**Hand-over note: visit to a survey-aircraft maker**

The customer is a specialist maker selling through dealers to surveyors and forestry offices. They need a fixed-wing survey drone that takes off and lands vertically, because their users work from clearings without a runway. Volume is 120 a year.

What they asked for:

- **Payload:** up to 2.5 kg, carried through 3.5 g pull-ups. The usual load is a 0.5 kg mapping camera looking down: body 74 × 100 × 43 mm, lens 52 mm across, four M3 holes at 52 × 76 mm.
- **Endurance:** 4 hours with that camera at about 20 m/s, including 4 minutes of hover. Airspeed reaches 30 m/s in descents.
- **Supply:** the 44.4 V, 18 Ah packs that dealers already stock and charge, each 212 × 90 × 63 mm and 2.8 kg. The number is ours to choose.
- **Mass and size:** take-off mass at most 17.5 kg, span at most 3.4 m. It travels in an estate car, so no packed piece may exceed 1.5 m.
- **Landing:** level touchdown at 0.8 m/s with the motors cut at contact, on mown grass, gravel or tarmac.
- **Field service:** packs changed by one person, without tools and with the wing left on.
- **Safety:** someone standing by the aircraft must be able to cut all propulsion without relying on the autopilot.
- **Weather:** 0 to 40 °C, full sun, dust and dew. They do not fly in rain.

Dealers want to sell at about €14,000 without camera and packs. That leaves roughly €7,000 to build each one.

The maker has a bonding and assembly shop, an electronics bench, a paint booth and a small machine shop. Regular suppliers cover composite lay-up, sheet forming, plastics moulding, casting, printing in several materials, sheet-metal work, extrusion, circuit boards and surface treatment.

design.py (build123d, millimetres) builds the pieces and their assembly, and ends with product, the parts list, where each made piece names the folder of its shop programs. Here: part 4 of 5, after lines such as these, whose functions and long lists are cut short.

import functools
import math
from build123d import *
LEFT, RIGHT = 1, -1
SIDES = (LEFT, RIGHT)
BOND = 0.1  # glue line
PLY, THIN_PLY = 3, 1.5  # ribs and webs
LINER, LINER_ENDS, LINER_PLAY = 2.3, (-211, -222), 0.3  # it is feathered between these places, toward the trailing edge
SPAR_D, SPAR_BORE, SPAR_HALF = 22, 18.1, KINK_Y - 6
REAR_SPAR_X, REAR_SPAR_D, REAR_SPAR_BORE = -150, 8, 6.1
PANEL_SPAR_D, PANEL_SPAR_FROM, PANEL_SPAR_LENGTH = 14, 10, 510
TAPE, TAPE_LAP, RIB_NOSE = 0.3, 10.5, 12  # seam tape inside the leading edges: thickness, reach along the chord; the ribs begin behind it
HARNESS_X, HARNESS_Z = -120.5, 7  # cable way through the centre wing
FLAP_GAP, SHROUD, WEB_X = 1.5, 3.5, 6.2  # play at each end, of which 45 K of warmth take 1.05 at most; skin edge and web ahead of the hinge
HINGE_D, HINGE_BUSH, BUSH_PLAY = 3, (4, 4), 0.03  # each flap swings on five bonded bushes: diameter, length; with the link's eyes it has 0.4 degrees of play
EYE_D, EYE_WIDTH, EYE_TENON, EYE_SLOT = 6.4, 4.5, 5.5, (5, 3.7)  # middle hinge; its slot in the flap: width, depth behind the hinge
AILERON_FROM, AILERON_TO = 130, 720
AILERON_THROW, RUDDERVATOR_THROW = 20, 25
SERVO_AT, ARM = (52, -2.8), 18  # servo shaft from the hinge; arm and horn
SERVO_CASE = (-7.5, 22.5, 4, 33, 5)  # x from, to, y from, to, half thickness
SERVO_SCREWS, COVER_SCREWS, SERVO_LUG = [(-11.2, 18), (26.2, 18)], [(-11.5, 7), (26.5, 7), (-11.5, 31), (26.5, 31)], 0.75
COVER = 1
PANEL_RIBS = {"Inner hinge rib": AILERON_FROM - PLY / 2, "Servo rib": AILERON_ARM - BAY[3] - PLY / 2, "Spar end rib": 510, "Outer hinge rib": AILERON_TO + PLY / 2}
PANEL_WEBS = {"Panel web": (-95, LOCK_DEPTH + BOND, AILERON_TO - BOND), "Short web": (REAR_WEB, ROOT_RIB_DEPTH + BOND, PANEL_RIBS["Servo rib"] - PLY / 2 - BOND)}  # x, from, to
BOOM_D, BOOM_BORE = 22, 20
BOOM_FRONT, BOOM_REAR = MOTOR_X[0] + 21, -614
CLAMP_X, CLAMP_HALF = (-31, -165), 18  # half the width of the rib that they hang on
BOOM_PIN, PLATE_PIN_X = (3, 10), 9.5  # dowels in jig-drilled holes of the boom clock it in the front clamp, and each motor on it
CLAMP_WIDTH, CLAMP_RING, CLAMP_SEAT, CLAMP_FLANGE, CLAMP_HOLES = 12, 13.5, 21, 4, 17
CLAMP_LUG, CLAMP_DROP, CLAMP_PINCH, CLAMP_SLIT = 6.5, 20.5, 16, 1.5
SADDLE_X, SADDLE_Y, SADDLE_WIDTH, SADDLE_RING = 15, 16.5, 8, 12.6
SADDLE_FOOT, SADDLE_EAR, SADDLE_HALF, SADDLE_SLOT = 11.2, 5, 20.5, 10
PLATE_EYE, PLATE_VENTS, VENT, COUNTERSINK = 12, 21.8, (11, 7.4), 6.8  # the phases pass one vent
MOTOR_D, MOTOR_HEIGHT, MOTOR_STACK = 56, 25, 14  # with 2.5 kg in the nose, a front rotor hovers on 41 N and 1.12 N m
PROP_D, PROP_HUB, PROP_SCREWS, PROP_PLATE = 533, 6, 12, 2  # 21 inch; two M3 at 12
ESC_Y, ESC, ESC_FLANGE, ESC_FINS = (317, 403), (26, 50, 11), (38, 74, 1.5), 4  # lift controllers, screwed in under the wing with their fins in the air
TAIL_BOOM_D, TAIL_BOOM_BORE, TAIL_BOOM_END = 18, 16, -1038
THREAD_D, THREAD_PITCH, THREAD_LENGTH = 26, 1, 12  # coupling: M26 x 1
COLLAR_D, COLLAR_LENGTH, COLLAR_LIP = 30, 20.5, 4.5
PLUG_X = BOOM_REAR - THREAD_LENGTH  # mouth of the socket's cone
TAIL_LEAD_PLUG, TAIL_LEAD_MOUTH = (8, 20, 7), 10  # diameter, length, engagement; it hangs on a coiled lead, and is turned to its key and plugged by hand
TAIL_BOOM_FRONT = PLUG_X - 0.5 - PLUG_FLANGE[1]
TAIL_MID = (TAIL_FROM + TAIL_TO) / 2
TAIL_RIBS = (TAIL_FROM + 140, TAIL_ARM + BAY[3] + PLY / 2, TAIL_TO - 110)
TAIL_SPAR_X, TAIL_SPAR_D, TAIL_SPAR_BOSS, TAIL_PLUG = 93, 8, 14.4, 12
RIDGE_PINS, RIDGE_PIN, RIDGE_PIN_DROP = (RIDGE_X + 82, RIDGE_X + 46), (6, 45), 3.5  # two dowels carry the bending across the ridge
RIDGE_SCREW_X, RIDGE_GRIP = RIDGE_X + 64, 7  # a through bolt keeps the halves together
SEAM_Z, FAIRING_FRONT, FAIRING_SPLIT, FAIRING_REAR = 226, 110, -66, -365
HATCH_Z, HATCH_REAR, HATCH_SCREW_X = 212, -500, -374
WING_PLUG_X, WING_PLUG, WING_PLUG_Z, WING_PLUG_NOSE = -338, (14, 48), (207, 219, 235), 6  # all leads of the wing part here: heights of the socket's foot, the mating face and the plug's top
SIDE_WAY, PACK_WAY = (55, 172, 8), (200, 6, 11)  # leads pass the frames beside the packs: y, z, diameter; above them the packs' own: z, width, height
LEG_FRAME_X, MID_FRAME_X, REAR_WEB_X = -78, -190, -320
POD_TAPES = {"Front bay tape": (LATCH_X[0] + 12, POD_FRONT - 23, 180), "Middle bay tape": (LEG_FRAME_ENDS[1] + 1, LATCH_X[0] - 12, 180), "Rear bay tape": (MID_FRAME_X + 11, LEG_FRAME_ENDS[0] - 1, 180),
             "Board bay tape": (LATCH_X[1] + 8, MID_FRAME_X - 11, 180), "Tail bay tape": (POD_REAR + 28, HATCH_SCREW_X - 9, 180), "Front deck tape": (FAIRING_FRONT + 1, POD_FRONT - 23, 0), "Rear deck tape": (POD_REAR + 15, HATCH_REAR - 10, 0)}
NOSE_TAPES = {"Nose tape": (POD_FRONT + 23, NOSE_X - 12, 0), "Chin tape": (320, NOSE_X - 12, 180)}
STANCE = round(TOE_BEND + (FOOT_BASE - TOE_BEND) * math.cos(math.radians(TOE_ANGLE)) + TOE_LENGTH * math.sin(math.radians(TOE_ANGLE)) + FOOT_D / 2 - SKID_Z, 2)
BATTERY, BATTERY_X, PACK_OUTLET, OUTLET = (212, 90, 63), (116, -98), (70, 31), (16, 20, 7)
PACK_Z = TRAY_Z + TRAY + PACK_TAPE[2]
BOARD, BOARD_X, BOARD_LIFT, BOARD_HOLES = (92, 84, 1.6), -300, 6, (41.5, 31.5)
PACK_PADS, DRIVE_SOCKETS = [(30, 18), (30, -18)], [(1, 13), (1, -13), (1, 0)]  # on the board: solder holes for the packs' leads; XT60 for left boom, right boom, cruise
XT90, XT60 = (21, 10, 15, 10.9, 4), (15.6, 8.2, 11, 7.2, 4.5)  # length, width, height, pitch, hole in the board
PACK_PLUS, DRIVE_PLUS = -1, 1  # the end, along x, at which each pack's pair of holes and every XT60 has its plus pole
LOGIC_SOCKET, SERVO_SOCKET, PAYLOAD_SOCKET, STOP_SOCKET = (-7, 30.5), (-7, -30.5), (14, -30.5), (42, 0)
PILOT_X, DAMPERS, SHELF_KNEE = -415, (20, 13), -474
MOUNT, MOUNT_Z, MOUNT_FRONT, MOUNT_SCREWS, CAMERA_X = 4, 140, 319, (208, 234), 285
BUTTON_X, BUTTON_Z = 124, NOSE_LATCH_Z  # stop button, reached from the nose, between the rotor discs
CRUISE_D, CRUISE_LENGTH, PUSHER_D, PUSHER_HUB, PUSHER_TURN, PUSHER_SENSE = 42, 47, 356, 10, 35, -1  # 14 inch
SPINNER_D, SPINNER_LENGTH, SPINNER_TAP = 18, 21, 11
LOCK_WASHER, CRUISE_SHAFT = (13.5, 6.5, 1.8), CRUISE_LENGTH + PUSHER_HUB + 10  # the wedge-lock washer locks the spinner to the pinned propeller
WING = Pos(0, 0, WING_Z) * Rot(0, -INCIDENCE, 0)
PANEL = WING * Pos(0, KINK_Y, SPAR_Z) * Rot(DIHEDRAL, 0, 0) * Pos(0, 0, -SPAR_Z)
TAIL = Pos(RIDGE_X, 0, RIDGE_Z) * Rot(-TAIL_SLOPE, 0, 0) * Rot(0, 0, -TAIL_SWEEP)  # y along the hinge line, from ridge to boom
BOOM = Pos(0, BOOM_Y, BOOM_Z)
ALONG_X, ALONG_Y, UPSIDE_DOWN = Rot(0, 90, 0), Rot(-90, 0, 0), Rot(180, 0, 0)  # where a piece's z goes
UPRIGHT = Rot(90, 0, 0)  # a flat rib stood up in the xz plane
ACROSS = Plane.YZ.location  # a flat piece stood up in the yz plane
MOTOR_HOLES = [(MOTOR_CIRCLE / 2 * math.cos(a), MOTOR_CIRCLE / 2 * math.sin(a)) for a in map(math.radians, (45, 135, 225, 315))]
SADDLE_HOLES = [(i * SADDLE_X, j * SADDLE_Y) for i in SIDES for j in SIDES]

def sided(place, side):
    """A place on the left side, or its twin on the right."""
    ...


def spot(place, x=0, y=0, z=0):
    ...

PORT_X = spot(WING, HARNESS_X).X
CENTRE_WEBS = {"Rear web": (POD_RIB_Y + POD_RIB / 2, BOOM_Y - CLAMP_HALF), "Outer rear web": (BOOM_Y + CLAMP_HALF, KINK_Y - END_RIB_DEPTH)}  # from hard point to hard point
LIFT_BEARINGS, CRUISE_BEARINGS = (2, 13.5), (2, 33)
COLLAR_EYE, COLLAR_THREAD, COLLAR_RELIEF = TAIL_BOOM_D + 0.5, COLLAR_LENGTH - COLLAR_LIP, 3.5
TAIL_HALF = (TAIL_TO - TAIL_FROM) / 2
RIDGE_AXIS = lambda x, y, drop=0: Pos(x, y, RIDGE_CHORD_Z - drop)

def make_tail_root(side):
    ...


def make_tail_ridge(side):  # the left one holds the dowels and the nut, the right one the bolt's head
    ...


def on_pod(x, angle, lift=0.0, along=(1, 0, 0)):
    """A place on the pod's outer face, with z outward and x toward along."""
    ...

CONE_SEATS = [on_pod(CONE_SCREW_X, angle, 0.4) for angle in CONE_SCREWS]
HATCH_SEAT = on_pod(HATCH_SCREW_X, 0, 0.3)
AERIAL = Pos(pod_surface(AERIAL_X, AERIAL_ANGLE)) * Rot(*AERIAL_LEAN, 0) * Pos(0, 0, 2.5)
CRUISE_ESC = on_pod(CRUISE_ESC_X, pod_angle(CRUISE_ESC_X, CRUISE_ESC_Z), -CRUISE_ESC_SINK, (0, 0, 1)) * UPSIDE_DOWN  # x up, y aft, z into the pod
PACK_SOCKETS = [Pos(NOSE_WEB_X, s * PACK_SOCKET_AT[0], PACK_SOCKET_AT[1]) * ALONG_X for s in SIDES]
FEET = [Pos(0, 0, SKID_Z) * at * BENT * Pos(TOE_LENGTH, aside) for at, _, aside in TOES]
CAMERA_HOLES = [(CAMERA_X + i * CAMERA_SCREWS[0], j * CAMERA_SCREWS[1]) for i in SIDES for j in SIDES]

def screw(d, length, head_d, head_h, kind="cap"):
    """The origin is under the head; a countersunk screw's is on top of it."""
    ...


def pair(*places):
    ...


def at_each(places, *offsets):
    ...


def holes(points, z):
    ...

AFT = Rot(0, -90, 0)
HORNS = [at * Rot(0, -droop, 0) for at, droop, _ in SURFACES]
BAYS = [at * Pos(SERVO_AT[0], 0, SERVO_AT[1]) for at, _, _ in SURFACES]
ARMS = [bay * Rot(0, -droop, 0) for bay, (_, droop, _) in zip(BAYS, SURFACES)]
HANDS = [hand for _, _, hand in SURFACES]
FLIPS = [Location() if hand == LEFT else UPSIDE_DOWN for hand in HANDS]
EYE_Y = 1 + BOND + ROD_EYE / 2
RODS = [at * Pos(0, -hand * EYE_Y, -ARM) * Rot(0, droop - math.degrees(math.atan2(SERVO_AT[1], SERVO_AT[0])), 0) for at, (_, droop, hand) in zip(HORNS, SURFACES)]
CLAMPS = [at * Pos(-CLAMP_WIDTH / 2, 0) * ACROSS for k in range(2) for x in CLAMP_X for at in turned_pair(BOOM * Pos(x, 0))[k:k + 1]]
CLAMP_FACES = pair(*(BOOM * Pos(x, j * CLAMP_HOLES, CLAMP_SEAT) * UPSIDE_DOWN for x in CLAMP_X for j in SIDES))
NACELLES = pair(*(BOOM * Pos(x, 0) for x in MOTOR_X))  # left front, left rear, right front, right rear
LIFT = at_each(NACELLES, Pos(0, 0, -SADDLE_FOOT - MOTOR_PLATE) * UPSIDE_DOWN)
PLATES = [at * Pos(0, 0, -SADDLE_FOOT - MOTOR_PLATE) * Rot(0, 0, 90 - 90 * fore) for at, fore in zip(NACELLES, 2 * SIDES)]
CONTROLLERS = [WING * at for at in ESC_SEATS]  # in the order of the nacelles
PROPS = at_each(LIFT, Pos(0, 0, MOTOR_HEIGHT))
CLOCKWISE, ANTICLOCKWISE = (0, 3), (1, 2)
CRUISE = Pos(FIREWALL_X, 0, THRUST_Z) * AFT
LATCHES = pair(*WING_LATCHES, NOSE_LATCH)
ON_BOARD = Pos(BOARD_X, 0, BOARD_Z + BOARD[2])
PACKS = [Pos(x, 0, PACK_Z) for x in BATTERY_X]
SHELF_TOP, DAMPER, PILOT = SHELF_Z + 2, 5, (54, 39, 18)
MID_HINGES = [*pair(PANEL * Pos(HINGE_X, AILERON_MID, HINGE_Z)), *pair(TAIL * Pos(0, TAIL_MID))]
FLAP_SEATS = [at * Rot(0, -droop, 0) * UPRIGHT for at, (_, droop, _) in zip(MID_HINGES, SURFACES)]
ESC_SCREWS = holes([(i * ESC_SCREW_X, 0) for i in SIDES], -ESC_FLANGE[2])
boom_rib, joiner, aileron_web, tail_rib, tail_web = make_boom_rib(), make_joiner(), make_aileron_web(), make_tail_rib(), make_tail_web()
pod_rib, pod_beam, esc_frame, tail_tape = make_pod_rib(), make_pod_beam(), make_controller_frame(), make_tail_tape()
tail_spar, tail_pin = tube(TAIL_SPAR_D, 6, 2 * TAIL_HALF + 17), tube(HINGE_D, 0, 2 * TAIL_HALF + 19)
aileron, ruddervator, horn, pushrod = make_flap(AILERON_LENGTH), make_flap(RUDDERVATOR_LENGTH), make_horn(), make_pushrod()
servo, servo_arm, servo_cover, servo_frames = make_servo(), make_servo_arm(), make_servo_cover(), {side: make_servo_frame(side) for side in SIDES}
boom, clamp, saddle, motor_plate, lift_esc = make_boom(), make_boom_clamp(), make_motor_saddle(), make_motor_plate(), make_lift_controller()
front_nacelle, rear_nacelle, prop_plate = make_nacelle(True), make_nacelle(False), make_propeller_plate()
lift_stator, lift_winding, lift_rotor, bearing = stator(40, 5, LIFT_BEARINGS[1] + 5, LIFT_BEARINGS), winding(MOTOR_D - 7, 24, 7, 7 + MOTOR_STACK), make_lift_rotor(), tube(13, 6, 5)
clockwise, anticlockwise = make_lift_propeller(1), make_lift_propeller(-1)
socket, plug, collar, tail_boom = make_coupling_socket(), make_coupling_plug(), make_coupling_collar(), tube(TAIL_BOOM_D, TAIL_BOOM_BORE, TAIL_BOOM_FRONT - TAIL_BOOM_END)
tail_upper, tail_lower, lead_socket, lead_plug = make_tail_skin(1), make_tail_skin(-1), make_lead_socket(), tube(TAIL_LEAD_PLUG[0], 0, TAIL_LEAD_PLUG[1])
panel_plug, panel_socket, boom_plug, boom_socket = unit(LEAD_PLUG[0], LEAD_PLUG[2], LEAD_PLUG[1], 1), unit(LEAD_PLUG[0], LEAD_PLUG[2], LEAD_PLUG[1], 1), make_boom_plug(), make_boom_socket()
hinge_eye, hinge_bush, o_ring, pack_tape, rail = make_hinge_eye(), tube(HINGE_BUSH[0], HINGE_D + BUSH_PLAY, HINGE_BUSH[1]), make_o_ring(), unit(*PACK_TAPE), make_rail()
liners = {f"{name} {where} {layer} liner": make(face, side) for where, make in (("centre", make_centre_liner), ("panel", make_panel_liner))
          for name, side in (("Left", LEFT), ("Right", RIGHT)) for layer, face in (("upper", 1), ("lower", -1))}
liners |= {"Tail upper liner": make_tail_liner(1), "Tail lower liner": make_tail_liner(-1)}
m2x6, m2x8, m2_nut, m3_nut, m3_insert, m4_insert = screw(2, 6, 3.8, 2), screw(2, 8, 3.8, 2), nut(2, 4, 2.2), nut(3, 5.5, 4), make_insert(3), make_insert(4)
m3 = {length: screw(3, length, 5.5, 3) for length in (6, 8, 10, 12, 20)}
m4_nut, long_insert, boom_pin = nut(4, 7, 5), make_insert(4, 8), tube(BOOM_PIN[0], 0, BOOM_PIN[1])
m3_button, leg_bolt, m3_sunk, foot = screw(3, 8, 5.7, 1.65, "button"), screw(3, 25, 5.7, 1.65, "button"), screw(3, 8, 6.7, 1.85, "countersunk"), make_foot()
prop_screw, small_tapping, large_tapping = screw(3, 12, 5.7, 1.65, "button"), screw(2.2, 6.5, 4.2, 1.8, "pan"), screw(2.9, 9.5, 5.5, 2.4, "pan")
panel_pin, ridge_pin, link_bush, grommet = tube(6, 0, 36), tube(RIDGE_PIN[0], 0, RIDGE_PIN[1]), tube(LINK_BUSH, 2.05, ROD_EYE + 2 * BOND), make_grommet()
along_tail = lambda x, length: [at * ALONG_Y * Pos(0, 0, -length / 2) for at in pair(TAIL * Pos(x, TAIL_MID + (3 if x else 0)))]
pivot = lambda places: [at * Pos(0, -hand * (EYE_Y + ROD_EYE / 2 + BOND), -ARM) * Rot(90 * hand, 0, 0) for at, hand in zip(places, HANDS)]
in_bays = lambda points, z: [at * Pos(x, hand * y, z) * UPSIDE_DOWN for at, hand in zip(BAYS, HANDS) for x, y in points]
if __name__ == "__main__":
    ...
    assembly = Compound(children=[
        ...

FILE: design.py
        *[at * Rot(0, 0, 90 - 90 * hand) * servo_arm for at, hand in zip(ARMS, HANDS)],  # Servo arm
        *[at * small_tapping for at in in_bays(SERVO_SCREWS, -SERVO_LUG)],  # Servo screw
        *[at * Pos(0, 0, -SERVO_CASE[4] - COVER / 2) * flip * servo_cover for at, flip in zip(BAYS, FLIPS)],  # Servo cover
        *[at * small_tapping for at in in_bays(COVER_SCREWS, -SERVO_CASE[4] - COVER)],  # Cover screw
        *[at * pushrod for at in RODS],  # Pushrod
        *[at * UPSIDE_DOWN * link_bush for at in pivot(ARMS) + pivot(HORNS)],  # Link bush
        *[at * m2x6 for at in pivot(ARMS)],  # Arm screw
        *[at * m2x8 for at in pivot(HORNS)],  # Horn screw
        *[at * Pos(0, hand, -ARM) * Rot(-90 * hand, 0, 0) * m2_nut for at, hand in zip(HORNS, HANDS)],  # Horn nut
        *[at * boom for at in pair(BOOM)],  # Boom
        *[at * boom_plug for at in pair(BOOM * Pos(PORT_X, 0))],  # Boom plug
        *[at * clamp for at in CLAMPS],  # Boom clamp
        *[at * boom_pin for at in pair(BOOM * Pos(CLAMP_X[0], 0, BOOM_BORE / 2 - 0.5))],  # Clamp pin
        *[at * Pos(CLAMP_LUG, -CLAMP_PINCH, CLAMP_WIDTH / 2) * ALONG_X * m3[12] for at in CLAMPS],  # Pinch screw
        *[at * Pos(0, 0, CLAMP_FLANGE) * m3[10] for at in CLAMP_FACES],  # Clamp screw
        *[at * front_nacelle for at in NACELLES[::2]],  # Front nacelle
        *[at * rear_nacelle for at in NACELLES[1::2]],  # Rear nacelle
        *[at * saddle for at in at_each(NACELLES, *(Pos(i * SADDLE_X - SADDLE_WIDTH / 2, 0) * ACROSS for i in SIDES))],  # Motor saddle
        *[at * m3[20] for at in at_each(NACELLES, *holes(SADDLE_HOLES, SADDLE_EAR))],  # Saddle screw
        *[at * motor_plate for at in PLATES],  # Motor plate
        *[at * Pos(PLATE_PIN_X, 0, BOND) * boom_pin for at in PLATES],  # Plate pin
        *[at * Pos(-PLATE_VENTS, 0) * grommet for at in PLATES],  # Grommet
        *[at * m3_sunk for at in at_each(NACELLES, *holes(MOTOR_HOLES, -SADDLE_FOOT))],  # Motor screw
        *[at * lift_stator for at in LIFT],  # Lift stator
        *[at * lift_winding for at in LIFT],  # Lift winding
        *[at * bearing for at in at_each(LIFT, *(Pos(0, 0, z) for z in LIFT_BEARINGS))],  # Lift bearing
        *[at * lift_rotor for at in LIFT],  # Lift rotor
        *[PROPS[k] * clockwise for k in CLOCKWISE],  # Clockwise propeller
        *[PROPS[k] * anticlockwise for k in ANTICLOCKWISE],  # Anticlockwise propeller
        *[at * Pos(0, 0, PROP_HUB) * prop_plate for at in PROPS],  # Propeller plate
        *[at * prop_screw for at in at_each(PROPS, *(Pos(0, j * PROP_SCREWS / 2, PROP_HUB + PROP_PLATE) for j in SIDES))],  # Propeller screw
        *[at * lift_esc for at in CONTROLLERS],  # Lift controller
        *[at * UPSIDE_DOWN * small_tapping for at in at_each([*CONTROLLERS, CRUISE_ESC], *ESC_SCREWS)],  # Controller screw
        *[at * AFT * socket for at in pair(BOOM * Pos(BOOM_REAR, 0))],  # Coupling socket
        *[at * AFT * plug for at in pair(BOOM * Pos(PLUG_X, 0))],  # Coupling plug
        *[at * ALONG_X * collar for at in pair(BOOM * Pos(TAIL_BOOM_FRONT, 0))],  # Coupling collar
        *[at * ALONG_X * o_ring for at in pair(BOOM * Pos(TAIL_BOOM_FRONT - COLLAR_LIP / 2, 0))],  # Collar ring
        *[at * AFT * lead_socket for at in pair(BOOM * Pos(BOOM_REAR, 0))],  # Tail lead socket
        *[at * AFT * lead_plug for at in pair(BOOM * Pos(BOOM_REAR - TAIL_LEAD_MOUTH + TAIL_LEAD_PLUG[2], 0))],  # Tail lead plug
        *[at * ALONG_X * tail_boom for at in pair(BOOM * Pos(TAIL_BOOM_END, 0))],  # Tail boom
        Location() * make_tail_root(LEFT),  # Left tail root-1
        Location() * make_tail_root(RIGHT),  # Right tail root-1
        Location() * make_tail_ridge(LEFT),  # Left tail ridge-1
        Location() * make_tail_ridge(RIGHT),  # Right tail ridge-1
        *[at * tail_upper for at in pair(TAIL * Pos(0, TAIL_MID))],  # Tail upper skin
        *[at * tail_lower for at in pair(TAIL * Pos(0, TAIL_MID))],  # Tail lower skin
        *[at * liners["Tail upper liner"] for at in pair(TAIL * Pos(0, TAIL_MID))],  # Tail upper liner
        *[at * liners["Tail lower liner"] for at in pair(TAIL * Pos(0, TAIL_MID))],  # Tail lower liner
        *[at * UPRIGHT * tail_rib for at in pair(*(TAIL * Pos(0, y) for y in TAIL_RIBS))],  # Tail rib
        *[at * ACROSS * tail_web for at in pair(TAIL * Pos(WEB_X + PLY / 2, TAIL_MID))],  # Tail web
        *[at * tail_tape for at in pair(TAIL * Pos(0, TAIL_MID))],  # Tail tape
        *[at * tail_spar for at in along_tail(TAIL_SPAR_X, 2 * TAIL_HALF + 17)],  # Tail spar
        *[at * tail_pin for at in along_tail(0, 2 * TAIL_HALF + 19)],  # Tail hinge rod
        *[RIDGE_AXIS(x, -RIDGE_PIN[1] / 2, RIDGE_PIN_DROP) * ALONG_Y * ridge_pin for x in RIDGE_PINS],  # Ridge pin
        RIDGE_AXIS(RIDGE_SCREW_X, -RIDGE_GRIP) * UPRIGHT * screw(4, 20, 7, 4),  # Ridge screw-1
        RIDGE_AXIS(RIDGE_SCREW_X, RIDGE_GRIP) * ALONG_Y * m4_nut,  # Ridge nut-1
    ])
    assembly.move(Pos(0, 0, STANCE))

    # ============================================================ pieces
    CARBON, WING_CARBON, TAIL_CARBON, BLACK, NYLON, METAL = "#2b2f36 plastic", "#6f7985 plastic", "#46505e plastic", "black plastic", "dark grey plastic", "#26282c aluminium"

    def made(material, finish, *names):
        return {n: {"folder": n.lower().replace(" ", "_").replace("-", "_"), "material": material, "finish": finish} for n in names}

    def standard(size, *names, **more):
        return {n: {"bought": size, **more} for n in names}

    def bought(what, grams, finish, material, threads=None):
        return {"bought": what, "grams": grams, "finish": finish, "material": material, **({"threads": threads} if threads else {})}

    def carbon_tube(d, bore, length, more=""):
        name = f"carbon fibre tube {d:g} x {bore:g} x {length:g}" if bore else f"carbon fibre rod {d:g} x {length:g}"
        return bought(name + more, round(math.pi / 4 * (d * d - bore * bore) * length * 1.55e-3), CARBON, "carbon fibre")

    def seam_tape(length):
        return bought(f"glass-fibre tape 25 mm, laid in epoxy, {length:g} long", round(25 * TAPE * length * 1.6e-3, 1), "#d9dcc8 plastic", "glass fibre") | {"flexible": True}

    def foam_sheet(liner):  # 190 g a square metre with its glass and resin
        size = liner.bounding_box().size
        return bought(f"PMI foam sheet 2 mm with glass cloth 49 g/m2, laid in epoxy, {size.Y:.0f} x {size.X:.0f}", round(liner.volume / LINER * 190e-6), "#e8e4d2 plastic", "PMI foam")

    def thread(d, pitch, a, b, male=False):
        return {"male": male, "d": d, "pitch": pitch, "from": list(a), "to": list(b)}

    def tapped(points, z0, z1):
        return [thread(3, 0.5, (x, y, z0), (x, y, z1)) for x, y in points]

    LIFT_MOTOR, CRUISE_MOTOR = "brushless outrunner motor 5014, 170 rpm/V, 44 V 1200 W", "brushless outrunner motor 3530, 200 rpm/V, 44 V 1000 W, with drive pins"
    SERVO, LATCH = "digital wing servo 10 mm, metal gears 300:1, 7.4 V 1 N m", "stainless toggle latch 45 mm, 400 N, with safety catch and keeper"
    pieces = {
        **made("ASA", CARBON, "Left pod shell", "Right pod shell", "Left nose shell", "Right nose shell"),
        **made("ASA", WING_CARBON, "Centre upper skin", "Centre lower skin", "Left upper skin", "Left lower skin", "Right upper skin", "Right lower skin", "Aileron"),
        **made("ASA", TAIL_CARBON, "Tail upper skin", "Tail lower skin", "Ruddervator"),
        **made("PA12", CARBON, "Nose ring", "Tail cone", "Hatch", "Front fairing", "Rear fairing", "Leg root", "Main leg", "Front nacelle", "Rear nacelle", "Boom rib", "Horn"),
        **made("PA12", CARBON, "Nose frame", "Front frame", "Leg frame", "Middle frame", "Rear frame", "Tail frame", "Cruise frame", "Rear shoe"),
        **made("PA12", WING_CARBON, "Left end rib", "Right end rib", "Left root rib", "Right root rib", "Left tip cap", "Right tip cap"),
        **made("PA12", TAIL_CARBON, "Left tail root", "Right tail root", "Left tail ridge", "Right tail ridge"),
        **made("PA12", NYLON, "Left-hand servo frame", "Right-hand servo frame", "Pitot block", "Hinge eye", "Pod rib", "Controller frame"),
        **made("plywood", "birch", *CENTRE_WEBS, *PANEL_RIBS, *PANEL_WEBS, "Aileron web", "Tail rib", "Tail web", "Battery tray", "Board tray"),
        **made("phenolic laminate", "#dde79a plastic", "Rear leg", "Avionics shelf"),
        **made("phenolic laminate", CARBON, "Payload mount", "Servo cover"),
        **made("aluminium 7075-T6", METAL, "Skid", "Pod beam"),
        **made("aluminium 6061-T6", METAL, "Boom clamp", "Motor saddle", "Motor plate", "Propeller plate", "Coupling socket", "Coupling plug", "Coupling collar", "Spinner", "Joiner"),
        **made("aluminium 6061-T6", "aluminium", "Firewall"),
        **made("aluminium 6063-T6", "aluminium", "Tray rail"),
        **made("FR4", "green plastic", "Power board"),
        "Main spar": carbon_tube(SPAR_D, SPAR_BORE, 2 * SPAR_HALF, ", high modulus, plies at 0 and 45 degrees, telescope grade"),
        "Rear spar": carbon_tube(REAR_SPAR_D, REAR_SPAR_BORE, 2 * SPAR_HALF, ", telescope grade"),
        "Panel spar": carbon_tube(PANEL_SPAR_D, 12, PANEL_SPAR_LENGTH, ", ground"),
        "Tail spar": carbon_tube(TAIL_SPAR_D, 6, 2 * TAIL_HALF + 17),
        "Boom": carbon_tube(BOOM_D, BOOM_BORE, BOOM_FRONT - BOOM_REAR, ", with three cable ports and three dowel holes"),
        "Tail boom": carbon_tube(TAIL_BOOM_D, TAIL_BOOM_BORE, TAIL_BOOM_FRONT - TAIL_BOOM_END),
        "Aileron hinge rod": carbon_tube(HINGE_D, 0, AILERON_TO + PLY, ", ground"),
        "Tail hinge rod": carbon_tube(HINGE_D, 0, 2 * TAIL_HALF + 19, ", ground"),
        **{name: foam_sheet(liner) for name, liner in liners.items()},
        "Left centre tape": seam_tape(585), "Right centre tape": seam_tape(585), "Left panel tape": seam_tape(875), "Right panel tape": seam_tape(875), "Tail tape": seam_tape(480),
        **{name: seam_tape(x1 - x0) for name, (x0, x1, _) in (POD_TAPES | NOSE_TAPES).items()},
        "Lift stator": bought(LIFT_MOTOR, 28, METAL, "aluminium", tapped(MOTOR_HOLES, 0, 5)),
        "Lift winding": bought(LIFT_MOTOR, 130, "copper", "copper"),
        "Lift bearing": bought(LIFT_MOTOR, 3, "steel", "steel"),
        "Lift rotor": bought(LIFT_MOTOR, 73, METAL, "aluminium", tapped([(0, j * PROP_SCREWS / 2) for j in SIDES], MOTOR_HEIGHT, MOTOR_HEIGHT - 5.6)),
        "Cruise stator": bought(CRUISE_MOTOR, 30, METAL, "aluminium", tapped(MOTOR_HOLES, 0, 5)),
        "Cruise winding": bought(CRUISE_MOTOR, 135, "copper", "copper"),
        "Cruise bearing": bought(CRUISE_MOTOR, 3, "steel", "steel"),
        "Cruise rotor": bought(CRUISE_MOTOR, 95, METAL, "aluminium", [thread(6, 1, (0, 0, CRUISE_SHAFT), (0, 0, CRUISE_LENGTH + PUSHER_HUB - 2), True)]),
        "Clockwise propeller": bought("carbon propeller 21 x 6.3 inch, clockwise", 42, "#c4c4c0 plastic", "carbon fibre"),
        "Anticlockwise propeller": bought("carbon propeller 21 x 6.3 inch, anticlockwise", 42, "#c4c4c0 plastic", "carbon fibre"),
        "Pusher propeller": bought("carbon pusher propeller 14 x 12 inch, with two drive holes", 30, CARBON, "carbon fibre"),
        "Lift controller": bought("brushless speed controller with finned flange, opto-isolated, 44 V 40 A", 45, METAL, "aluminium"),
        "Cruise controller": bought("brushless speed controller with flange and lengthwise fins, opto-isolated, 44 V 40 A", 50, METAL, "aluminium"),
        "Servo": bought(SERVO, 21, "#b03028 aluminium", "aluminium"),
        "Servo arm": bought(SERVO, 2, "aluminium", "aluminium", [thread(2, 0.4, (0, -1, -ARM), (0, 1, -ARM))]),
        "Pushrod": bought("M2 pushrod with two link eyes, 52 mm", 2, "steel", "stainless steel 304"),
        "Toggle latch": bought(LATCH, 5, "stainless steel", "stainless steel 304"),
        "Latch keeper": bought(LATCH, 1, "stainless steel", "stainless steel 304"),
        "Battery": bought("lithium-ion battery pack 12S3P 44.4 V 18 Ah, with 80 A fuse, protection and thermistor", 2800, "#2f5fa8 plastic", "plastic"),
        "Battery tape": bought("self-adhesive hook-and-loop tape 14 mm, mated", 4, "black fabric", "fabric"),
        "Battery strap": bought("hook-and-loop battery strap 20 mm", 8, "black fabric", "fabric"),
        "Battery socket": bought("XT90 panel socket, 90 A", 7, "yellow plastic", "PA6"),
        "Battery plug": bought("XT90-S anti-spark plug, 90 A", 8, "yellow plastic", "PA6"),
        "Drive socket": bought("XT60 board connector, 60 A", 3, "yellow plastic", "PA6"),
        "Drive plug": bought("XT60 plug, 60 A", 4, "yellow plastic", "PA6"),
        "Boom socket": bought("keyed blind-mate socket, 6 poles of 30 A and 3 signal poles", 5, "yellow plastic", "PA6"),
        "Boom plug": bought("keyed blind-mate plug, 6 poles of 30 A and 3 signal poles", 5, "yellow plastic", "PA6"),
        "Wing socket": bought("keyed blind-mate socket with floating contacts, 4 poles of 60 A and 18 signal poles", 14, "yellow plastic", "PA6"),
        "Wing plug": bought("keyed blind-mate plug, 4 poles of 60 A and 18 signal poles", 16, "yellow plastic", "PA6"),
        "Nose socket": bought("keyed blind-mate socket with floating contacts, 2 poles of 5 A and 4 signal poles", 2, BLACK, "PA6"),
        "Nose plug": bought("keyed blind-mate plug, 2 poles of 5 A and 4 signal poles", 3, BLACK, "PA6"),
        "Panel socket": bought("keyed 3-pole panel socket, 5 A", 2, BLACK, "PA6"),
        "Panel plug": bought("keyed 3-pole panel plug, 5 A", 2, BLACK, "PA6"),
        "Tail lead socket": bought("round keyed 3-pole socket, 5 A", 3, BLACK, "PA6"),
        "Tail lead plug": bought("round keyed 3-pole plug, 5 A", 2, BLACK, "PA6"),
        "Autopilot": bought("autopilot with inertial sensors and barometer, 5 V 3 W", 42, "#d06a1c plastic", "plastic"),
        "Satellite receiver": bought("GNSS receiver with compass, CAN bus, 5 V", 20, BLACK, "plastic"),
        "Telemetry radio": bought("telemetry radio 900 MHz, 5 V 1 W", 24, "aluminium", "aluminium"),
        "Control receiver": bought("control receiver, 5 V", 6, BLACK, "plastic"),
        "Airspeed sensor": bought("digital airspeed and static pressure sensor, CAN bus, 5 V", 4, BLACK, "plastic"),
        "Pitot tube": bought("pitot-static tube 4 mm, with two barbs", 5, "aluminium", "aluminium"),
        "Camera": bought("mapping camera 61 MP with 35 mm lens, 7.4 V 6 W", 500, BLACK, "aluminium", tapped([(x - CAMERA_X, y) for x, y in CAMERA_HOLES], 0, 7)),
        "Damper": bought("self-adhesive gel damper 8 x 5", 0.3, "#5a8fd0 rubber", "silicone"),
        "Stop button": bought("latching push button switch 12 mm, normally open, 60 V 0.5 A", 8, "stainless steel", "stainless steel 304", [thread(12, 0.75, (0, 0, 0), (0, 0, -18), True)]),
        "Button nut": bought("panel nut M12 x 0.75", 1, "steel", "brass", [thread(12, 0.75, (0, 0, 0), (0, 0, 2.5))]),
        "Aerial": bought("whip aerial 900 MHz with SMA bulkhead", 16, BLACK, "plastic", [thread(6.35, 0.706, (0, 0, 0), (0, 0, -13), True)]),
        "Aerial nut": bought("SMA nut 1/4-36", 0.4, "brass", "brass", [thread(6.35, 0.706, (0, 0, 0), (0, 0, 2))]),
        "Lock washer": bought("wedge-lock washer M6", 1.5, "zinc steel", "steel"),
        "Rubber foot": bought("domed rubber buffer 15 x 9.5 with M4 x 10 stud", 4, "black rubber", "rubber", [thread(4, 0.7, (0, 0, 10), (0, 0, 0), True)]),
        "Rear buffer": bought("cellular polyurethane buffer 28 x 36 with M4 x 8 stud", 12, "black rubber", "foam", [thread(4, 0.7, (0, 0, 8), (0, 0, 0), True)]),
        "Tray screw": bought("knurled thumb screw DIN 653 M4 x 12", 6, "stainless steel", "stainless steel 304", [thread(4, 0.7, (0, 0, -12), (0, 0, 0), True)]),
        **{name: bought("brass bush 4 x 3 x 4, bore E7", 0.2, "brass", "brass") for name in ("Hinge bush", "Eye bush")},
        "Link bush": bought("brass bush 3 x 2 x 3.2", 0.1, "brass", "brass"),
        "Grommet": bought("oval silicone grommet 11 x 7.4", 0.2, "black rubber", "silicone"),
        "Board standoff": bought("brass hexagon standoff M3 x 6, male and female", 1.3, "brass", "brass", [thread(3, 0.5, (0, 0, BOARD_LIFT), (0, 0, 1)), thread(3, 0.5, (0, 0, 0), (0, 0, -8), True)]),
        **standard("ISO4762 M2x6", "Arm screw"), **standard("ISO4762 M2x8", "Horn screw"), **standard("ISO10511 M2", "Horn nut"), **standard("ISO10511 M3", "Tray nut", "Leg nut"), **standard("ISO10511 M4", "Foot nut", "Ridge nut"),
        **standard("ISO4762 M3x6", "Board screw"), **standard("ISO4762 M3x8", "Mount screw", "Camera screw", "Firewall screw"), **standard("ISO4762 M3x10", "Clamp screw", "Lug screw"),
        **standard("ISO4762 M3x12", "Pinch screw"), **standard("ISO4762 M3x20", "Saddle screw", finish="stainless steel"), **standard("ISO4762 M4x20", "Ridge screw"),
        **standard("ISO7380 M3x8", "Hatch screw"), **standard("ISO7380 M3x12", "Propeller screw"), **standard("ISO10642 M3x8", "Motor screw"),
        **standard("ISO7380 M3x25", "Leg bolt", finish="stainless steel"), **standard("ISO7380 M4x12", "Skid screw", "Root screw"), **standard("ISO7380 M4x20", "Lock screw", finish="stainless steel"),
        **standard("TAPPING 2.2x6.5", "Latch screw", "Servo screw", "Cover screw", "Controller screw"), **standard("TAPPING 2.9x9.5", "Cone screw"),
        **standard("INSERT M3x6", "Hatch insert", "Mount insert", "Clamp insert"), **standard("INSERT M4x6", "Root insert", "Lock insert", "Tray insert", "Shoe insert"), **standard("INSERT M4x8", "Skid insert"),
        **standard("ISO2338 6x36", "Panel pin"), **standard("ISO2338 6x45", "Ridge pin"), **standard("ISO2338 3x10", "Clamp pin", "Plate pin"), **standard("ORING 18x1.5", "Collar ring"),
    }
    pieces["Coupling socket"]["threads"] = [thread(THREAD_D, THREAD_PITCH, (0, 0, THREAD_LENGTH), (0, 0, 0), True)]
    pieces["Coupling collar"]["threads"] = [thread(THREAD_D, THREAD_PITCH, (0, 0, COLLAR_THREAD), (0, 0, COLLAR_RELIEF))]
    pieces["Spinner"]["threads"] = [thread(6, 1, (0, 0, 0), (0, 0, SPINNER_TAP))]

    # ============================================================ axes
    def of(name, *numbers):
        return [f"{name}-{k}" for k in numbers or (1,)]

    def share(name, k, count):
        """The copies of a piece that belong to the k-th unit, counted from 0."""
        return of(name, *range(count * k + 1, count * (k + 1) + 1))

    def point(place, x=0, y=0, z=0):
        return [round(v, 3) for v in spot(Pos(0, 0, STANCE) * place, x, y, z)]

    def way(place, x=0, y=0, z=0):
        return [round(v, 6) for v in spot(place, x, y, z) - place.position]

    def hinge(name, on, at, axis, throw=None):
        return {"name": name, "type": "hinge", "on": on, "moves": name, "at": at, "axis": axis, **({"range": [-throw, throw]} if throw else {})}

    SIDE_NAMES, ROTORS = ("Left", "Right"), ("left front rotor", "left rear rotor", "right front rotor", "right rear rotor")
    CONTROLS, THROWS = ("left aileron", "right aileron", "left ruddervator", "right ruddervator"), 2 * [AILERON_THROW] + 2 * [RUDDERVATOR_THROW]
    FLAPS, FRAMES = of("Aileron", 1, 2) + of("Ruddervator", 1, 2), ["Right-hand servo frame-1", "Left-hand servo frame-1", "Left-hand servo frame-2", "Right-hand servo frame-2"]
    BLADES = ["Clockwise propeller-1", "Anticlockwise propeller-1", "Anticlockwise propeller-2", "Clockwise propeller-2"]
    SHELLS = ["Front nacelle-1", "Rear nacelle-1", "Front nacelle-2", "Rear nacelle-2"]
    bodies = {"airframe": ["Board tray-1"], "pusher": ["Cruise rotor-1", "Pusher propeller-1", "Lock washer-1", "Spinner-1"]}
    joints, loops = [hinge("pusher", "airframe", point(CRUISE), way(CRUISE, z=PUSHER_SENSE))], []
    drives = [{"joint": "pusher", "by": ["Cruise stator-1", "Cruise rotor-1"], "rated": 0.8, "peak": 1.3, "speed": 7500 * 6}]
    for k, name in enumerate(ROTORS):
        bodies[name] = [f"Lift rotor-{k + 1}", BLADES[k], f"Propeller plate-{k + 1}", *share("Propeller screw", k, 2)]
        joints.append(hinge(name, "airframe", point(LIFT[k]), way(LIFT[k], z=1 if k in CLOCKWISE else -1)))
        drives.append({"joint": name, "by": [f"Lift stator-{k + 1}", f"Lift rotor-{k + 1}"], "rated": 1.25, "peak": 1.8, "speed": 5600 * 6})
    for k, name in enumerate(CONTROLS):  # arm, pushrod and horn are a parallelogram
        n, axis, eye = k + 1, way(BAYS[k], y=1), -HANDS[k] * EYE_Y
        bodies |= {name: [FLAPS[k], f"Horn-{n}", f"Horn screw-{n}", f"Horn nut-{n}", f"Link bush-{n + 4}", *share("Hinge bush", k, 4)], f"{name} servo": [f"Servo arm-{n}", f"Arm screw-{n}", f"Link bush-{n}"], f"{name} rod": [f"Pushrod-{n}"]}
        joints += [hinge(f"{name} servo", "airframe", point(BAYS[k]), axis, THROWS[k]), hinge(name, "airframe", point(HORNS[k]), axis), hinge(f"{name} rod", f"{name} servo", point(ARMS[k], 0, eye, -ARM), axis)]
        loops.append({"between": [f"{name} rod", name], "at": point(HORNS[k], 0, eye, -ARM), "axis": axis})
        drives.append({"joint": f"{name} servo", "by": [f"Servo-{n}", f"Servo arm-{n}"], "rated": 0.6, "peak": 1.0, "speed": 400})

    # ============================================================ joins
    # Every screw in metal or in an insert is set with medium thread locker.
    joins = []

    def join(how, these, those):
        joins.extend([a, b, how] for a in these for b in those)

    def join_each(how, these, those):
        joins.extend([a, b, how] for a, b in zip(these, those))

    TRAY_FRAMES = ["Nose frame-1", "Front frame-1", "Leg frame-1", "Middle frame-1", "Rear frame-1"]
    CENTRE_SKINS, CENTRE_SPARS = ["Centre upper skin-1", "Centre lower skin-1"], ["Main spar-1", "Rear spar-1"]
    join("glue", ["Left pod shell-1", "Right pod shell-1"], [*TRAY_FRAMES, "Tail frame-1", *(f"{name}-1" for name in POD_TAPES)])
    join("glue", ["Left nose shell-1", "Right nose shell-1"], [f"{name}-1" for name in ("Nose ring", *NOSE_TAPES)])
    join_each("glue", ["Left pod shell-1", "Left nose shell-1", "Centre upper skin-1", "Left upper skin-1", "Right upper skin-1", *of("Tail upper skin", 1, 2)],
              ["Right pod shell-1", "Right nose shell-1", "Centre lower skin-1", "Left lower skin-1", "Right lower skin-1", *of("Tail lower skin", 1, 2)])
    join("glue", of("Tray rail", 1, 2), TRAY_FRAMES[:4])
    join("glue", of("Board tray"), TRAY_FRAMES[3:])
    join("glue", of("Battery tray"), of("Battery tape", 1, 2))
    join("glue", of("Nose frame"), [*of("Battery socket", 1, 2), "Nose socket-1"])
    join_each("glue", ["Nose ring-1", "Left pod shell-1", "Rear leg-1"], ["Nose plug-1", "Cruise frame-1", "Rear shoe-1"])
    join("glue", of("Avionics shelf"), ["Rear frame-1", "Tail frame-1", *share("Damper", 0, 4), "Telemetry radio-1", "Control receiver-1"])
    join_each("glue", ["Left end rib-1", "Front fairing-1", "Rear fairing-1", "Rear frame-1"], ["Satellite receiver-1", "Airspeed sensor-1", "Wing plug-1", "Wing socket-1"])
    join("glue", of("Autopilot"), share("Damper", 0, 4))
    join("glue", of("Tail cone"), of("Rear leg"))
    join("solder", of("Power board"), of("Drive socket", 1, 2, 3))

    join_each("press", [*of("Battery socket", 1, 2), *of("Drive socket", 1, 2, 3)], [*of("Battery plug", 1, 2), *of("Drive plug", 1, 2, 3)])
    join_each("tie", of("Battery strap", 1, 2), of("Battery", 1, 2))
    join("tie", of("Battery strap", 1, 2), of("Battery tray"))
    for host, inserts in (("Main leg", share("Skid insert", 0, 4)), ("Leg root", share("Root insert", 0, 4)), ("Rear frame", of("Hatch insert")), ("Nose ring", share("Mount insert", 0, 4)),
                          ("Nose frame", of("Tray insert")), ("Rear shoe", of("Shoe insert"))):
        join("press", of(host), inserts)
    join("glue", CENTRE_SKINS + CENTRE_SPARS, [*of("Pod rib", 1, 2), *of("Pod beam", 1, 2), *of("Boom rib", 1, 2), "Left end rib-1", "Right end rib-1"])
    join("glue", CENTRE_SKINS, ["Front fairing-1", "Rear fairing-1", "Left centre tape-1", "Right centre tape-1"])
    join("glue", of("Pod beam", 1, 2), ["Front fairing-1", "Rear fairing-1"])
    join("glue", of("Centre lower skin"), share("Controller frame", 0, 4))
    join("glue", of("Pitot block"), ["Right centre upper liner-1", "Right centre lower liner-1", "Pitot tube-1"])
    join("glue", of("Left tail ridge"), of("Ridge pin", 1, 2))
    for k, side in enumerate(SIDE_NAMES):
        n = k + 1
        ribs, skins, tail_skins = [f"{name}-{n}" for name in PANEL_RIBS], [f"{side} upper skin-1", f"{side} lower skin-1"], [f"Tail upper skin-{n}", f"Tail lower skin-{n}"]
        centre_liners, panel_liners, tail_liners = ([name.format(layer) for layer in ("upper", "lower")] for name in (f"{side} centre {{}} liner-1", f"{side} panel {{}} liner-1", f"Tail {{}} liner-{n}"))
        join_each("glue", CENTRE_SKINS + skins + tail_skins, centre_liners + panel_liners + tail_liners)
        join("press", of("Boom rib", n), share("Clamp insert", k, 4))
        join("press", of(f"{side} root rib"), share("Lock insert", k, 2))
        join("glue", of("Pod beam", n), of("Pod rib", n))
        join("glue", centre_liners, ["Main spar-1", *(f"{name}-{n}" for name in CENTRE_WEBS)])
        join("glue", of("Rear web", n), [f"Pod rib-{n}", f"Boom rib-{n}"])
        join("glue", of("Outer rear web", n), [f"Boom rib-{n}", f"{side} end rib-1"])
        join("glue", [f"{name}-{n}" for name in PANEL_WEBS], ribs[:2])
        join("press", of("Boom clamp", 2 * k + 1), of("Clamp pin", n))
        join_each("glue", [f"Boom rib-{n}", f"{side} end rib-1"], [f"Boom socket-{n}", f"Panel socket-{n}"])
        join("glue", of(f"{side} root rib"), [f"Joiner-{n}", f"Panel pin-{n}", f"Panel plug-{n}", f"Aileron hinge rod-{n}"])
        join("glue", skins, [f"{side} root rib-1", ribs[0], ribs[3], f"Aileron web-{n}", f"{side} panel tape-1", f"{side} tip cap-1"])
        join("glue", panel_liners, [*ribs, *(f"{name}-{n}" for name in PANEL_WEBS)])
        join("glue", of("Joiner", n), [f"Panel spar-{n}", ribs[0]])
        join("glue", of("Panel spar", n), ribs[1:3])
        join("glue", of("Aileron hinge rod", n), [ribs[0], ribs[3]])
        join("glue", [ribs[1]], [FRAMES[k]])
        join("clamp", of("Boom", n), share("Boom clamp", k, 2))
        join("glue", of("Boom", n), [*share("Motor saddle", k, 4), *SHELLS[2 * k:2 * k + 2], f"Boom plug-{n}", f"Coupling socket-{n}"])
        join("glue", of("Coupling socket", n), of("Tail lead socket", n))
        join("press", of("Tail lead socket", n), of("Tail lead plug", n))
        join("glue", of("Tail boom", n), [f"Coupling plug-{n}", f"{side} tail root-1"])
        ends = [f"{side} tail root-1", f"{side} tail ridge-1"]
        join("glue", [*tail_skins, f"Tail spar-{n}"], ends)
        join("glue", [*tail_liners, f"Tail spar-{n}"], share("Tail rib", k, 3))
        join("glue", tail_skins, [f"Tail web-{n}", f"Tail tape-{n}"])
        join("glue", of("Tail hinge rod", n), ends)
        join("glue", of("Tail rib", 3 * k + 2), [FRAMES[2 + k]])
    for k, flap in enumerate(FLAPS):
        join("glue", [flap], [f"Horn-{k + 1}", *share("Hinge bush", k, 4)])
    join_each("glue", share("Hinge eye", 0, 4), share("Eye bush", 0, 4))
    join_each("glue", of("Aileron web", 1, 2) + of("Tail web", 1, 2), share("Hinge eye", 0, 4))
    join_each("press", share("Motor plate", 0, 4), share("Grommet", 0, 4))
    join_each("press", share("Motor plate", 0, 4), share("Plate pin", 0, 4))

    # ============================================================ order of assembly
    # Root ribs, pins, frames and latch posts are bonded with their mating parts in place, which takes up the scatter of the printed pieces.
    # Each motor plate is screwed to its saddles while their glue is wet: its dowel sets them on the boom, upright within 0.3 degrees.
    FORE, BACK, PORT, STARBOARD, ABOVE, BELOW = [1, 0, 0], [-1, 0, 0], [0, 1, 0], [0, -1, 0], [0, 0, 1], [0, 0, -1]

    def put(copies, source=None, travel=None):
        return {"put": [copies] if isinstance(copies, str) else copies, **({"from": source, "travel": travel} if source else {})}

    def group(name, steps, source, travel):
        return [{"group": name, "steps": steps}, put(f"@{name}", source, travel)]

    def linkage(k):
        n, down, side = k + 1, way(BAYS[k], z=-1), way(BAYS[k], y=-HANDS[k])
        return [put([f"Servo-{n}", f"Servo arm-{n}"], down, 30), put(share("Servo screw", k, 2), down, 25), put(f"Servo cover-{n}", down, 25), put(share("Cover screw", k, 4), down, 20), put(f"Horn-{n}", down, 25),
                put(f"Pushrod-{n}", down, 20), put(of("Link bush", n, n + 4), side, 6), put([f"Arm screw-{n}", f"Horn screw-{n}"], side, 12), put(f"Horn nut-{n}", [-v for v in side], 6)]

    def hinged(k):
        """The middle eye and the flap, each with its bushes; the inner two of a flap go in by its slot."""
        n, aft, along = k + 1, way(MID_HINGES[k], x=-1), lambda length: way(FLAP_SEATS[k], z=length)
        bushes = share("Hinge bush", k, 4)
        inner = [{"put": [bush], "path": [along(-j * (EYE_SLOT[0] + HINGE_BUSH[1]) / 2), way(FLAP_SEATS[k], x=15)]} for bush, j in zip(bushes[2:], SIDES)]
        return [*group(f"eye {n}", [put(f"Hinge eye-{n}"), put(f"Eye bush-{n}", along(1), 10)], aft, 15),
                *group(CONTROLS[k], [put(FLAPS[k]), *(put(bush, along(j), 10) for bush, j in zip(bushes, SIDES)), *inner], aft, 30)]

    def lined(skin, inside, outward, travel, *more):
        """A skin comes with its liners, which are laid in it under vacuum while it is in its tool."""
        return group(f"lined {skin}", [put(skin), put(inside, [-v for v in outward], 30), *more], outward, travel)

    def lift_motor(k):
        n = k + 1
        motor = [f"Lift stator-{n}", f"Lift winding-{n}", *share("Lift bearing", k, 2), f"Lift rotor-{n}"]
        return [*group(ROTORS[k], [put(motor), put(f"Motor plate-{n}", ABOVE, 15), put([f"Grommet-{n}", f"Plate pin-{n}"], ABOVE, 15), put(share("Motor screw", k, 4), ABOVE, 15)], BELOW, 40), put(share("Saddle screw", k, 4), ABOVE, 35)]

    def boom_steps(k):
        n = k + 1
        steps = [put(f"Boom-{n}"), put(f"Boom clamp-{2 * k + 1}", FORE, 330), put(f"Boom clamp-{2 * k + 2}", BACK, 470), put([f"Clamp pin-{n}", f"Boom plug-{n}"], ABOVE, 20)]
        for j, source, travel in ((2 * k, FORE, 110), (2 * k + 1, BACK, 180)):
            steps += [*group(f"nacelle {j + 1}", [put(SHELLS[j]), put(share("Motor saddle", j, 2), BELOW, 45)], source, travel), *lift_motor(j)]
        return [*steps, *group(f"socket {n}", [put(f"Coupling socket-{n}"), put(f"Tail lead socket-{n}", FORE, 45)], BACK, 40), put(share("Pinch screw", k, 2), way(CLAMPS[2 * k], x=1), 20)]

    def panel_steps(k):
        n, side, place = k + 1, SIDE_NAMES[k], sided(PANEL, SIDES[k])
        out, up, down, inboard = way(place, y=SIDES[k]), way(place, z=1), way(place, z=-1), [0, -SIDES[k], 0]
        return [put(f"{side} root rib-1"), put(share("Lock insert", k, 2), down, 15), put(f"Joiner-{n}", [-v for v in out], 150), put([f"Panel pin-{n}", f"Panel plug-{n}"], inboard, 25), put(f"Panel spar-{n}", out, 140),
                put(f"Inner hinge rib-{n}", out, 410), put(f"Servo rib-{n}", out, 200), put(f"Spar end rib-{n}", out, 30), put(f"Aileron web-{n}", up, 25), *hinged(k),
                put(f"Outer hinge rib-{n}", out, 20), put(f"Aileron hinge rod-{n}", out, 730), put([f"{name}-{n}" for name in PANEL_WEBS], up, 30), put(FRAMES[k], down, 25),
                *lined(f"{side} upper skin-1", f"{side} panel upper liner-1", up, 40), put([f"{side} tip cap-1", f"{side} panel tape-1"], down, 25),
                *lined(f"{side} lower skin-1", f"{side} panel lower liner-1", down, 40), *linkage(k)]

    def tail_steps(k):
        n, side, place = k + 1, SIDE_NAMES[k], sided(TAIL, SIDES[k])
        rise, up, down = way(place, y=-SIDES[k]), way(place, z=1), way(place, z=-1)
        return [put(f"{side} tail root-1"), put(f"Tail spar-{n}", rise, 40), *(put(f"Tail rib-{3 * k + j}", rise, 430) for j in (3, 2, 1)), put(f"Tail web-{n}", up, 25), *hinged(2 + k),
                put(f"Tail hinge rod-{n}", rise, 530), put(f"{side} tail ridge-1", rise, 30), put(FRAMES[2 + k], down, 25),
                *lined(f"Tail upper skin-{n}", f"Tail upper liner-{n}", up, 30), put(f"Tail tape-{n}", down, 20), *lined(f"Tail lower skin-{n}", f"Tail lower liner-{n}", down, 30), *linkage(2 + k),
                put(f"Tail boom-{n}", FORE, 90), *group(f"collar {n}", [put(f"Coupling collar-{n}"), put(f"Collar ring-{n}", BACK, 10)], FORE, 30), put(f"Coupling plug-{n}", FORE, 55)]

    wing_steps = [put("Main spar-1"), put("Pod beam-1", PORT, 620), put("Rear spar-1", PORT, 700), put("Pod beam-2", STARBOARD, 620)]
    for k, (side, out, inboard) in enumerate(zip(SIDE_NAMES, (PORT, STARBOARD), (STARBOARD, PORT))):
        wing_steps += [put(f"Pod rib-{k + 1}", out, 620)]
        wing_steps += group(f"boom rib {k + 1}", [put(f"Boom rib-{k + 1}"), put([*share("Clamp insert", k, 4), f"Boom socket-{k + 1}"], BELOW, 20)], out, 200)
        wing_steps += group(f"end rib {k + 1}", [put(f"{side} end rib-1"), put(f"Panel socket-{k + 1}", inboard, 20)], out, 40) + [put([f"{name}-{k + 1}" for name in CENTRE_WEBS], way(WING, z=1), 30)]
    pitot = group("pitot", [put("Pitot block-1"), put("Pitot tube-1", way(WING, x=-1), 110)], way(WING, z=-1), 30)
    wing_steps += [*lined("Centre upper skin-1", [f"{side} centre upper liner-1" for side in SIDE_NAMES], way(WING, z=1), 40, *pitot), put(["Left centre tape-1", "Right centre tape-1"], way(WING, z=-1), 25),
                   *lined("Centre lower skin-1", [f"{side} centre lower liner-1" for side in SIDE_NAMES], way(WING, z=-1), 50, put(share("Controller frame", 0, 4), way(WING, z=1), 15)),
                   put("Front fairing-1", FORE, 130), {"put": ["Rear fairing-1"], "path": [[-12, 0, -0.1], way(WING, -260, 0, 5)]}, put(["Airspeed sensor-1", "Wing plug-1"], BELOW, 40), put("Satellite receiver-1", PORT, 45),
                   put(share("Lift controller", 0, 4), way(CONTROLLERS[0], z=-1), 25), put(share("Controller screw", 0, 8), way(CONTROLLERS[0], z=-1), 15)]
    for k in range(2):
        wing_steps += [*group(f"boom {k + 1}", boom_steps(k), BELOW, 40), put(share("Clamp screw", k, 4), BELOW, 60)]

    cruise_motor = ["Cruise stator-1", "Cruise winding-1", *of("Cruise bearing", 1, 2), "Cruise rotor-1"]
    order = [put("Board tray-1"), put("Middle frame-1", BELOW, 90),
             *group("rear frame", [put("Rear frame-1"), put("Hatch insert-1", way(HATCH_SEAT, z=1), 15), put("Wing socket-1", ABOVE, 25)], BACK, 60),
             {"group": "board", "steps": [put("Power board-1"), put(of("Drive socket", 1, 2, 3), ABOVE, 20), put(share("Board standoff", 0, 4), BELOW, 15), put(share("Board screw", 0, 4), ABOVE, 20)]},
             {"put": ["@board"], "path": [[0, 0, 10], [45, 0, 0], [0, 0, 90]]}, put(share("Tray nut", 0, 4), BELOW, 15),
             put(of("Tray rail", 1, 2), FORE, 60), put("Leg frame-1", FORE, 300), put("Front frame-1", FORE, 160),
             *group("nose frame", [put("Nose frame-1"), put("Tray insert-1", BELOW, 12), put([*of("Battery socket", 1, 2), "Nose socket-1"], FORE, 25), put("Stop button-1", PORT, 25), put("Button nut-1", STARBOARD, 15)], FORE, 80),
             *group("avionics", [put("Avionics shelf-1"), put(share("Damper", 0, 4), ABOVE, 15), put("Autopilot-1", ABOVE, 30),
                                 put(["Telemetry radio-1", "Control receiver-1"], ABOVE, 35), put("Tail frame-1", BACK, 60)], BACK, 200),
             *group("left shell", [put("Left pod shell-1"), put("Cruise frame-1", STARBOARD, 30)], PORT, 100), put([f"{name}-1" for name in POD_TAPES], STARBOARD, 40), put("Right pod shell-1", STARBOARD, 100),
             put("Cruise controller-1", way(CRUISE_ESC, z=-1), 25), put(of("Controller screw", 9, 10), way(CRUISE_ESC, z=-1), 15),
             *group("leg", [put("Main leg-1"), put(share("Skid insert", 0, 4), BELOW, 15), put("Skid-1", BELOW, 15), put(share("Skid screw", 0, 4), BELOW, 20),
                            *(put(f"{name}-{k + 1}", way(at, z=j), 15) for k, at in enumerate(FEET) for name, j in (("Rubber foot", -1), ("Foot nut", 1))),
                            put("Leg root-1", ABOVE, 35), put(share("Root insert", 0, 4), ABOVE, 20), put(share("Leg bolt", 0, 3), STARBOARD, 35), put(share("Leg nut", 0, 3), PORT, 25)], BELOW, 30),
             put(share("Root screw", 0, 4), ABOVE, 130),
             *group("tail cone", [put("Tail cone-1"), *group("cruise drive", [put(cruise_motor), put("Firewall-1", FORE, 15), put(share("Firewall screw", 0, 4), FORE, 15)], BACK, 55),
                                  put(share("Lug screw", 0, 4), FORE, 110), put("Rear leg-1", BELOW, 30),
                                  *group("shoe", [put("Rear shoe-1"), put("Shoe insert-1", BELOW, 12), put("Rear buffer-1", BELOW, 15)], BELOW, 25)], BACK, 25),
             *(put(f"Cone screw-{k + 1}", way(at, z=1), 20) for k, at in enumerate(CONE_SEATS)),
             put(of("Drive plug", 1, 2, 3), ABOVE, 100),
             {"group": "hatch", "steps": [put("Hatch-1"), put("Aerial-1", way(AERIAL, z=1), 20), put("Aerial nut-1", way(AERIAL, z=-1), 15)]},
             {"put": ["@hatch"], "turn": {"at": point(on_pod(HATCH_REAR, 0)), "axis": STARBOARD, "angle": 18}, "path": [way(on_pod(HATCH_REAR, 0), x=8), [0, 0, 60]]}, put("Hatch screw-1", way(HATCH_SEAT, z=1), 15),
             *group("wing", wing_steps, ABOVE, 150),
             *group("packs", [put("Battery tray-1"), put(of("Battery tape", 1, 2), ABOVE, 15), put(of("Battery", 1, 2), ABOVE, 30), {"put": of("Battery strap", 1, 2), "in_place": "tied"}], FORE, 400),
             put("Tray screw-1", BELOW, 14), put(of("Battery plug", 1, 2), FORE, 20),
             *group("nose", [put("Nose ring-1"), put(share("Mount insert", 0, 4), ABOVE, 15), put("Nose plug-1", BACK, 25),
                             *group("payload", [put("Payload mount-1"), put("Camera-1", ABOVE, 35), put(share("Camera screw", 0, 4), BELOW, 35)], FORE, 60), put(share("Mount screw", 0, 4), ABOVE, 30),
                             put("Left nose shell-1", PORT, 100), put([f"{name}-1" for name in NOSE_TAPES], STARBOARD, 70), put("Right nose shell-1", STARBOARD, 100)], FORE, 80)]
    for k, at in enumerate(LATCHES):
        order += [put([f"Toggle latch-{k + 1}", f"Latch keeper-{k + 1}"], way(at, z=1), 12), put(share("Latch screw", k, 4), way(at, z=1), 12)]
    for k, out in enumerate((PORT, STARBOARD)):
        order += [*group(f"panel {k + 1}", panel_steps(k), out, 170), put(share("Lock screw", k, 2), way(sided(PANEL, SIDES[k]), z=1), 30)]
    order += [put(of("Tail lead plug", 1, 2), BACK, 20),
              *group("tail", [*tail_steps(0), put(of("Ridge pin", 1, 2), STARBOARD, 30), *group("right tail", tail_steps(1), STARBOARD, 30), put("Ridge nut-1", PORT, 45), put("Ridge screw-1", STARBOARD, 45)], BACK, 30)]
    order += [put("Pusher propeller-1", BACK, 30), put("Lock washer-1", BACK, 15), put("Spinner-1", BACK, 15), put(BLADES, BELOW, 20), put(share("Propeller plate", 0, 4), BELOW, 10), put(share("Propeller screw", 0, 8), BELOW, 20)]

    # ============================================================ harness
    # 44.4 V, 39 A in hover, 5 A in cruise (over 6 h), 105 A peak: two fused 18 Ah packs in parallel, each by an XT90-S in the nose frame and 12 AWG to the power board and its shunts.
    # The drive switch, two MOSFETs in the return of the five controllers alone, is held on by two resistors on the board. The latching stop button shorts their gates, and so cuts
    #   all five drives, whatever the autopilot does; if its lead breaks, they run on. The controllers' inputs are opto-isolated, so no current returns by a signal lead.
    #   The packs are plugged in, and the propellers fitted, with the button pressed: silent controllers prove its lead. Once it is released, the motors still wait to be armed.
    #   XT60 left and right, 12 AWG, wing plug, a 16 AWG pair to each 40 A lift controller; three 16 AWG phases each, by the boom plug, to its motor (26 A peak, sensorless, braked electrically).
    #   XT60 middle, 16 AWG: 40 A cruise controller, three phases to the cruise motor (23 A peak).
    # Three rails lie ahead of that switch, each with a fuse and a converter of its own, so that the aircraft glides under control without its drives:
    #   5 V, 3 A, F1 and U1: autopilot, and through it radio, control receiver, and the CAN lead to airspeed sensor and satellite receiver; the same lead brings it volts and amps.
    #   7.4 V, 2 A, F2 and U2: the payload alone, by the nose plug.
    #   7.4 V, 5 A, F3 and U3: the autopilot's servo rail for the four servos (1.2 A each at stall).
    # The autopilot's outputs pass the wing plug to the lift controllers, and go on by the panel plugs to the ailerons and by boom and tail plugs to the ruddervators.
    # Service: with two latches open the nose comes off with its payload, and both pack plugs lie open; with the thumb screw backed off, the packs slide out on their tray, and the wing stays on.
    # The hatch opens on the avionics. With four latches open the wing lifts right off for transport, as no lead or hose crosses the joint.
    # A controller comes out by two screws with its leads on, and is unplugged outside; a boom by four screws and its collar. The small plugs and the slack at packs, controllers, motors, servos and avionics are left out
    RED, DARK, SIGNAL = "red silicone", "black silicone", "grey silicone"
    SERVO_LEAD = (RED, DARK, "orange silicone")
    HEAVY, POWER, CORES, LEAD, THIN = 4.2, 2.6, 3, 2, 1.4  # outside diameters
    PACK_LANE, WING_LANE, SOCKET_LANE, CRUISE_LANE = PACK_Z + BATTERY[2] + 4.2, SEAM_Z + 3.5, WING_PLUG_Z[0] + 7, 192  # heights of the runs in the pod
    PLUG_FRONT, PLUG_REAR = (WING_PLUG_X + i * WING_PLUG[0] / 2 for i in SIDES)
    PILOT_FRONT, PILOT_TOP = PILOT_X + PILOT[0] / 2, SHELF_TOP + DAMPER + PILOT[2]
    PHASES, cables = (-2.65, 0, 2.65), []

    def cable(d, finish, *corners):
        """Straight runs, with bends of a little over three diameters; three finishes give a lead of three cores."""
        corners = [Vector(c) for c in corners]
        runs = [(b - a).normalized() for a, b in zip(corners, corners[1:])]
        stops = [(corners[0], runs[0])]
        for corner, u, v in zip(corners[1:], runs, runs[1:]):
            lead = max(3.3 * d * math.tan(math.radians(u.get_angle(v)) / 2), 2)
            stops += [(corner - u * lead, u), (corner + v * lead, v)]
        stops.append((corners[-1], runs[-1]))
        cores = [(finish, d, 0)] if isinstance(finish, str) else [(colour, d / 2, 0.3 * d) for colour in finish]
        for k, (colour, size, lay) in enumerate(cores):
            aside, before, through = Plane((0, 0, 0), z_dir=runs[0]).x_dir.rotate(Axis((0, 0, 0), runs[0]), 120 * k) * lay, runs[0], []
            for p, u in stops:
                aside, before = aside - (before + u) * (aside.dot(u) / (1 + before.dot(u))), u
                through.append(["airframe", [round(c, 2) for c in p + aside + (0, 0, STANCE)], [round(c, 4) for c in u]])
            cables.append({"d": size, "finish": colour, "through": through})

    def pole(socket, size, sense):
        """The plus (sense 1) or minus pole of a drive plug, or the solder hole of a pack's lead."""
        return spot(ON_BOARD, socket[0] + sense * (PACK_PLUS if size == XT90 else DRIVE_PLUS) * size[3] / 2, socket[1], 0 if size == XT90 else 2 * size[2])

    def down_to(end, y, z):
        """From a run along the pod at y and z, down into a plug."""
        return [(end.X, y, z), end + (0, 0, 7), end]

    def from_pilot(y, z, back=8):
        return [(PILOT_FRONT - back, y, PILOT_TOP), (PILOT_FRONT - back, y, z)]

    def into_wing(x, y, z):
        """From the wing plug, tied under the wing, up through its port to the lane at x and z."""
        top = spot(WING, HARNESS_X + x, y, z)
        return [(PLUG_FRONT, y, WING_LANE), (top.X - 8, y, WING_LANE), top]

    def beside_packs(side, dz, x):
        """Forward through the frames, as far as x."""
        return [(BOARD_X + STOP_SOCKET[0], side * SIDE_WAY[0], SIDE_WAY[1] + dz), (x, side * SIDE_WAY[0], SIDE_WAY[1] + dz)]

    def at_cruise_controller(end, across, lead):
        """Into the front (end -1) or the rear end of its case."""
        return [spot(CRUISE_ESC, across, end * (ESC[1] / 2 + run), ESC[2] - 3) for run in (lead, 0)]

    for sense, finish in ((1, RED), (-1, DARK)):
        for s, pack, socket, pad in zip(SIDES, PACKS, PACK_SOCKETS, PACK_PADS):  # the front pack plugs in on the left, the rear one on the right
            start, (back, plug) = spot(pack, PACK_OUTLET[0] + OUTLET[0] / 2, PACK_OUTLET[1] - 2.5 * sense, PACK_LANE - PACK_Z), (spot(socket, -sense * XT90[3] / 2, 0, z) for z in (0, 2 * XT90[2]))
            turn, y = BATTERY_X[0] + BATTERY[0] / 2 + 8 - 2.5 * sense, s * PACK_OUTLET[1] - 2.5 * sense
            over = [] if s == LEFT else [start + (12 - 2 * sense, 0, 0), (start.X + 92 - 2 * sense, y, PACK_LANE)]
            cable(HEAVY, finish, start, *over, (turn, y, PACK_LANE), (turn, plug.Y, plug.Z), plug)
            end, y, z = pole(pad, XT90, sense), s * SIDE_WAY[0], PACK_WAY[0] + 2.3 * sense
            cable(HEAVY, finish, back, back - Vector(10, 0, 0), (BUTTON_X, y, z), (end.X, y, z), (end.X, end.Y, z), end)
        start, y, z = pole(DRIVE_SOCKETS[2], XT60, sense), 27 + 1.7 * sense, CRUISE_LANE + 2 * sense
        cable(POWER, finish, start, (start.X, 0, z), (REAR_WEB_X, 0, z), (FAIRING_REAR, y, z), (PILOT_X - 10, y, z), *at_cruise_controller(-1, 4 + 3 * sense, 12))
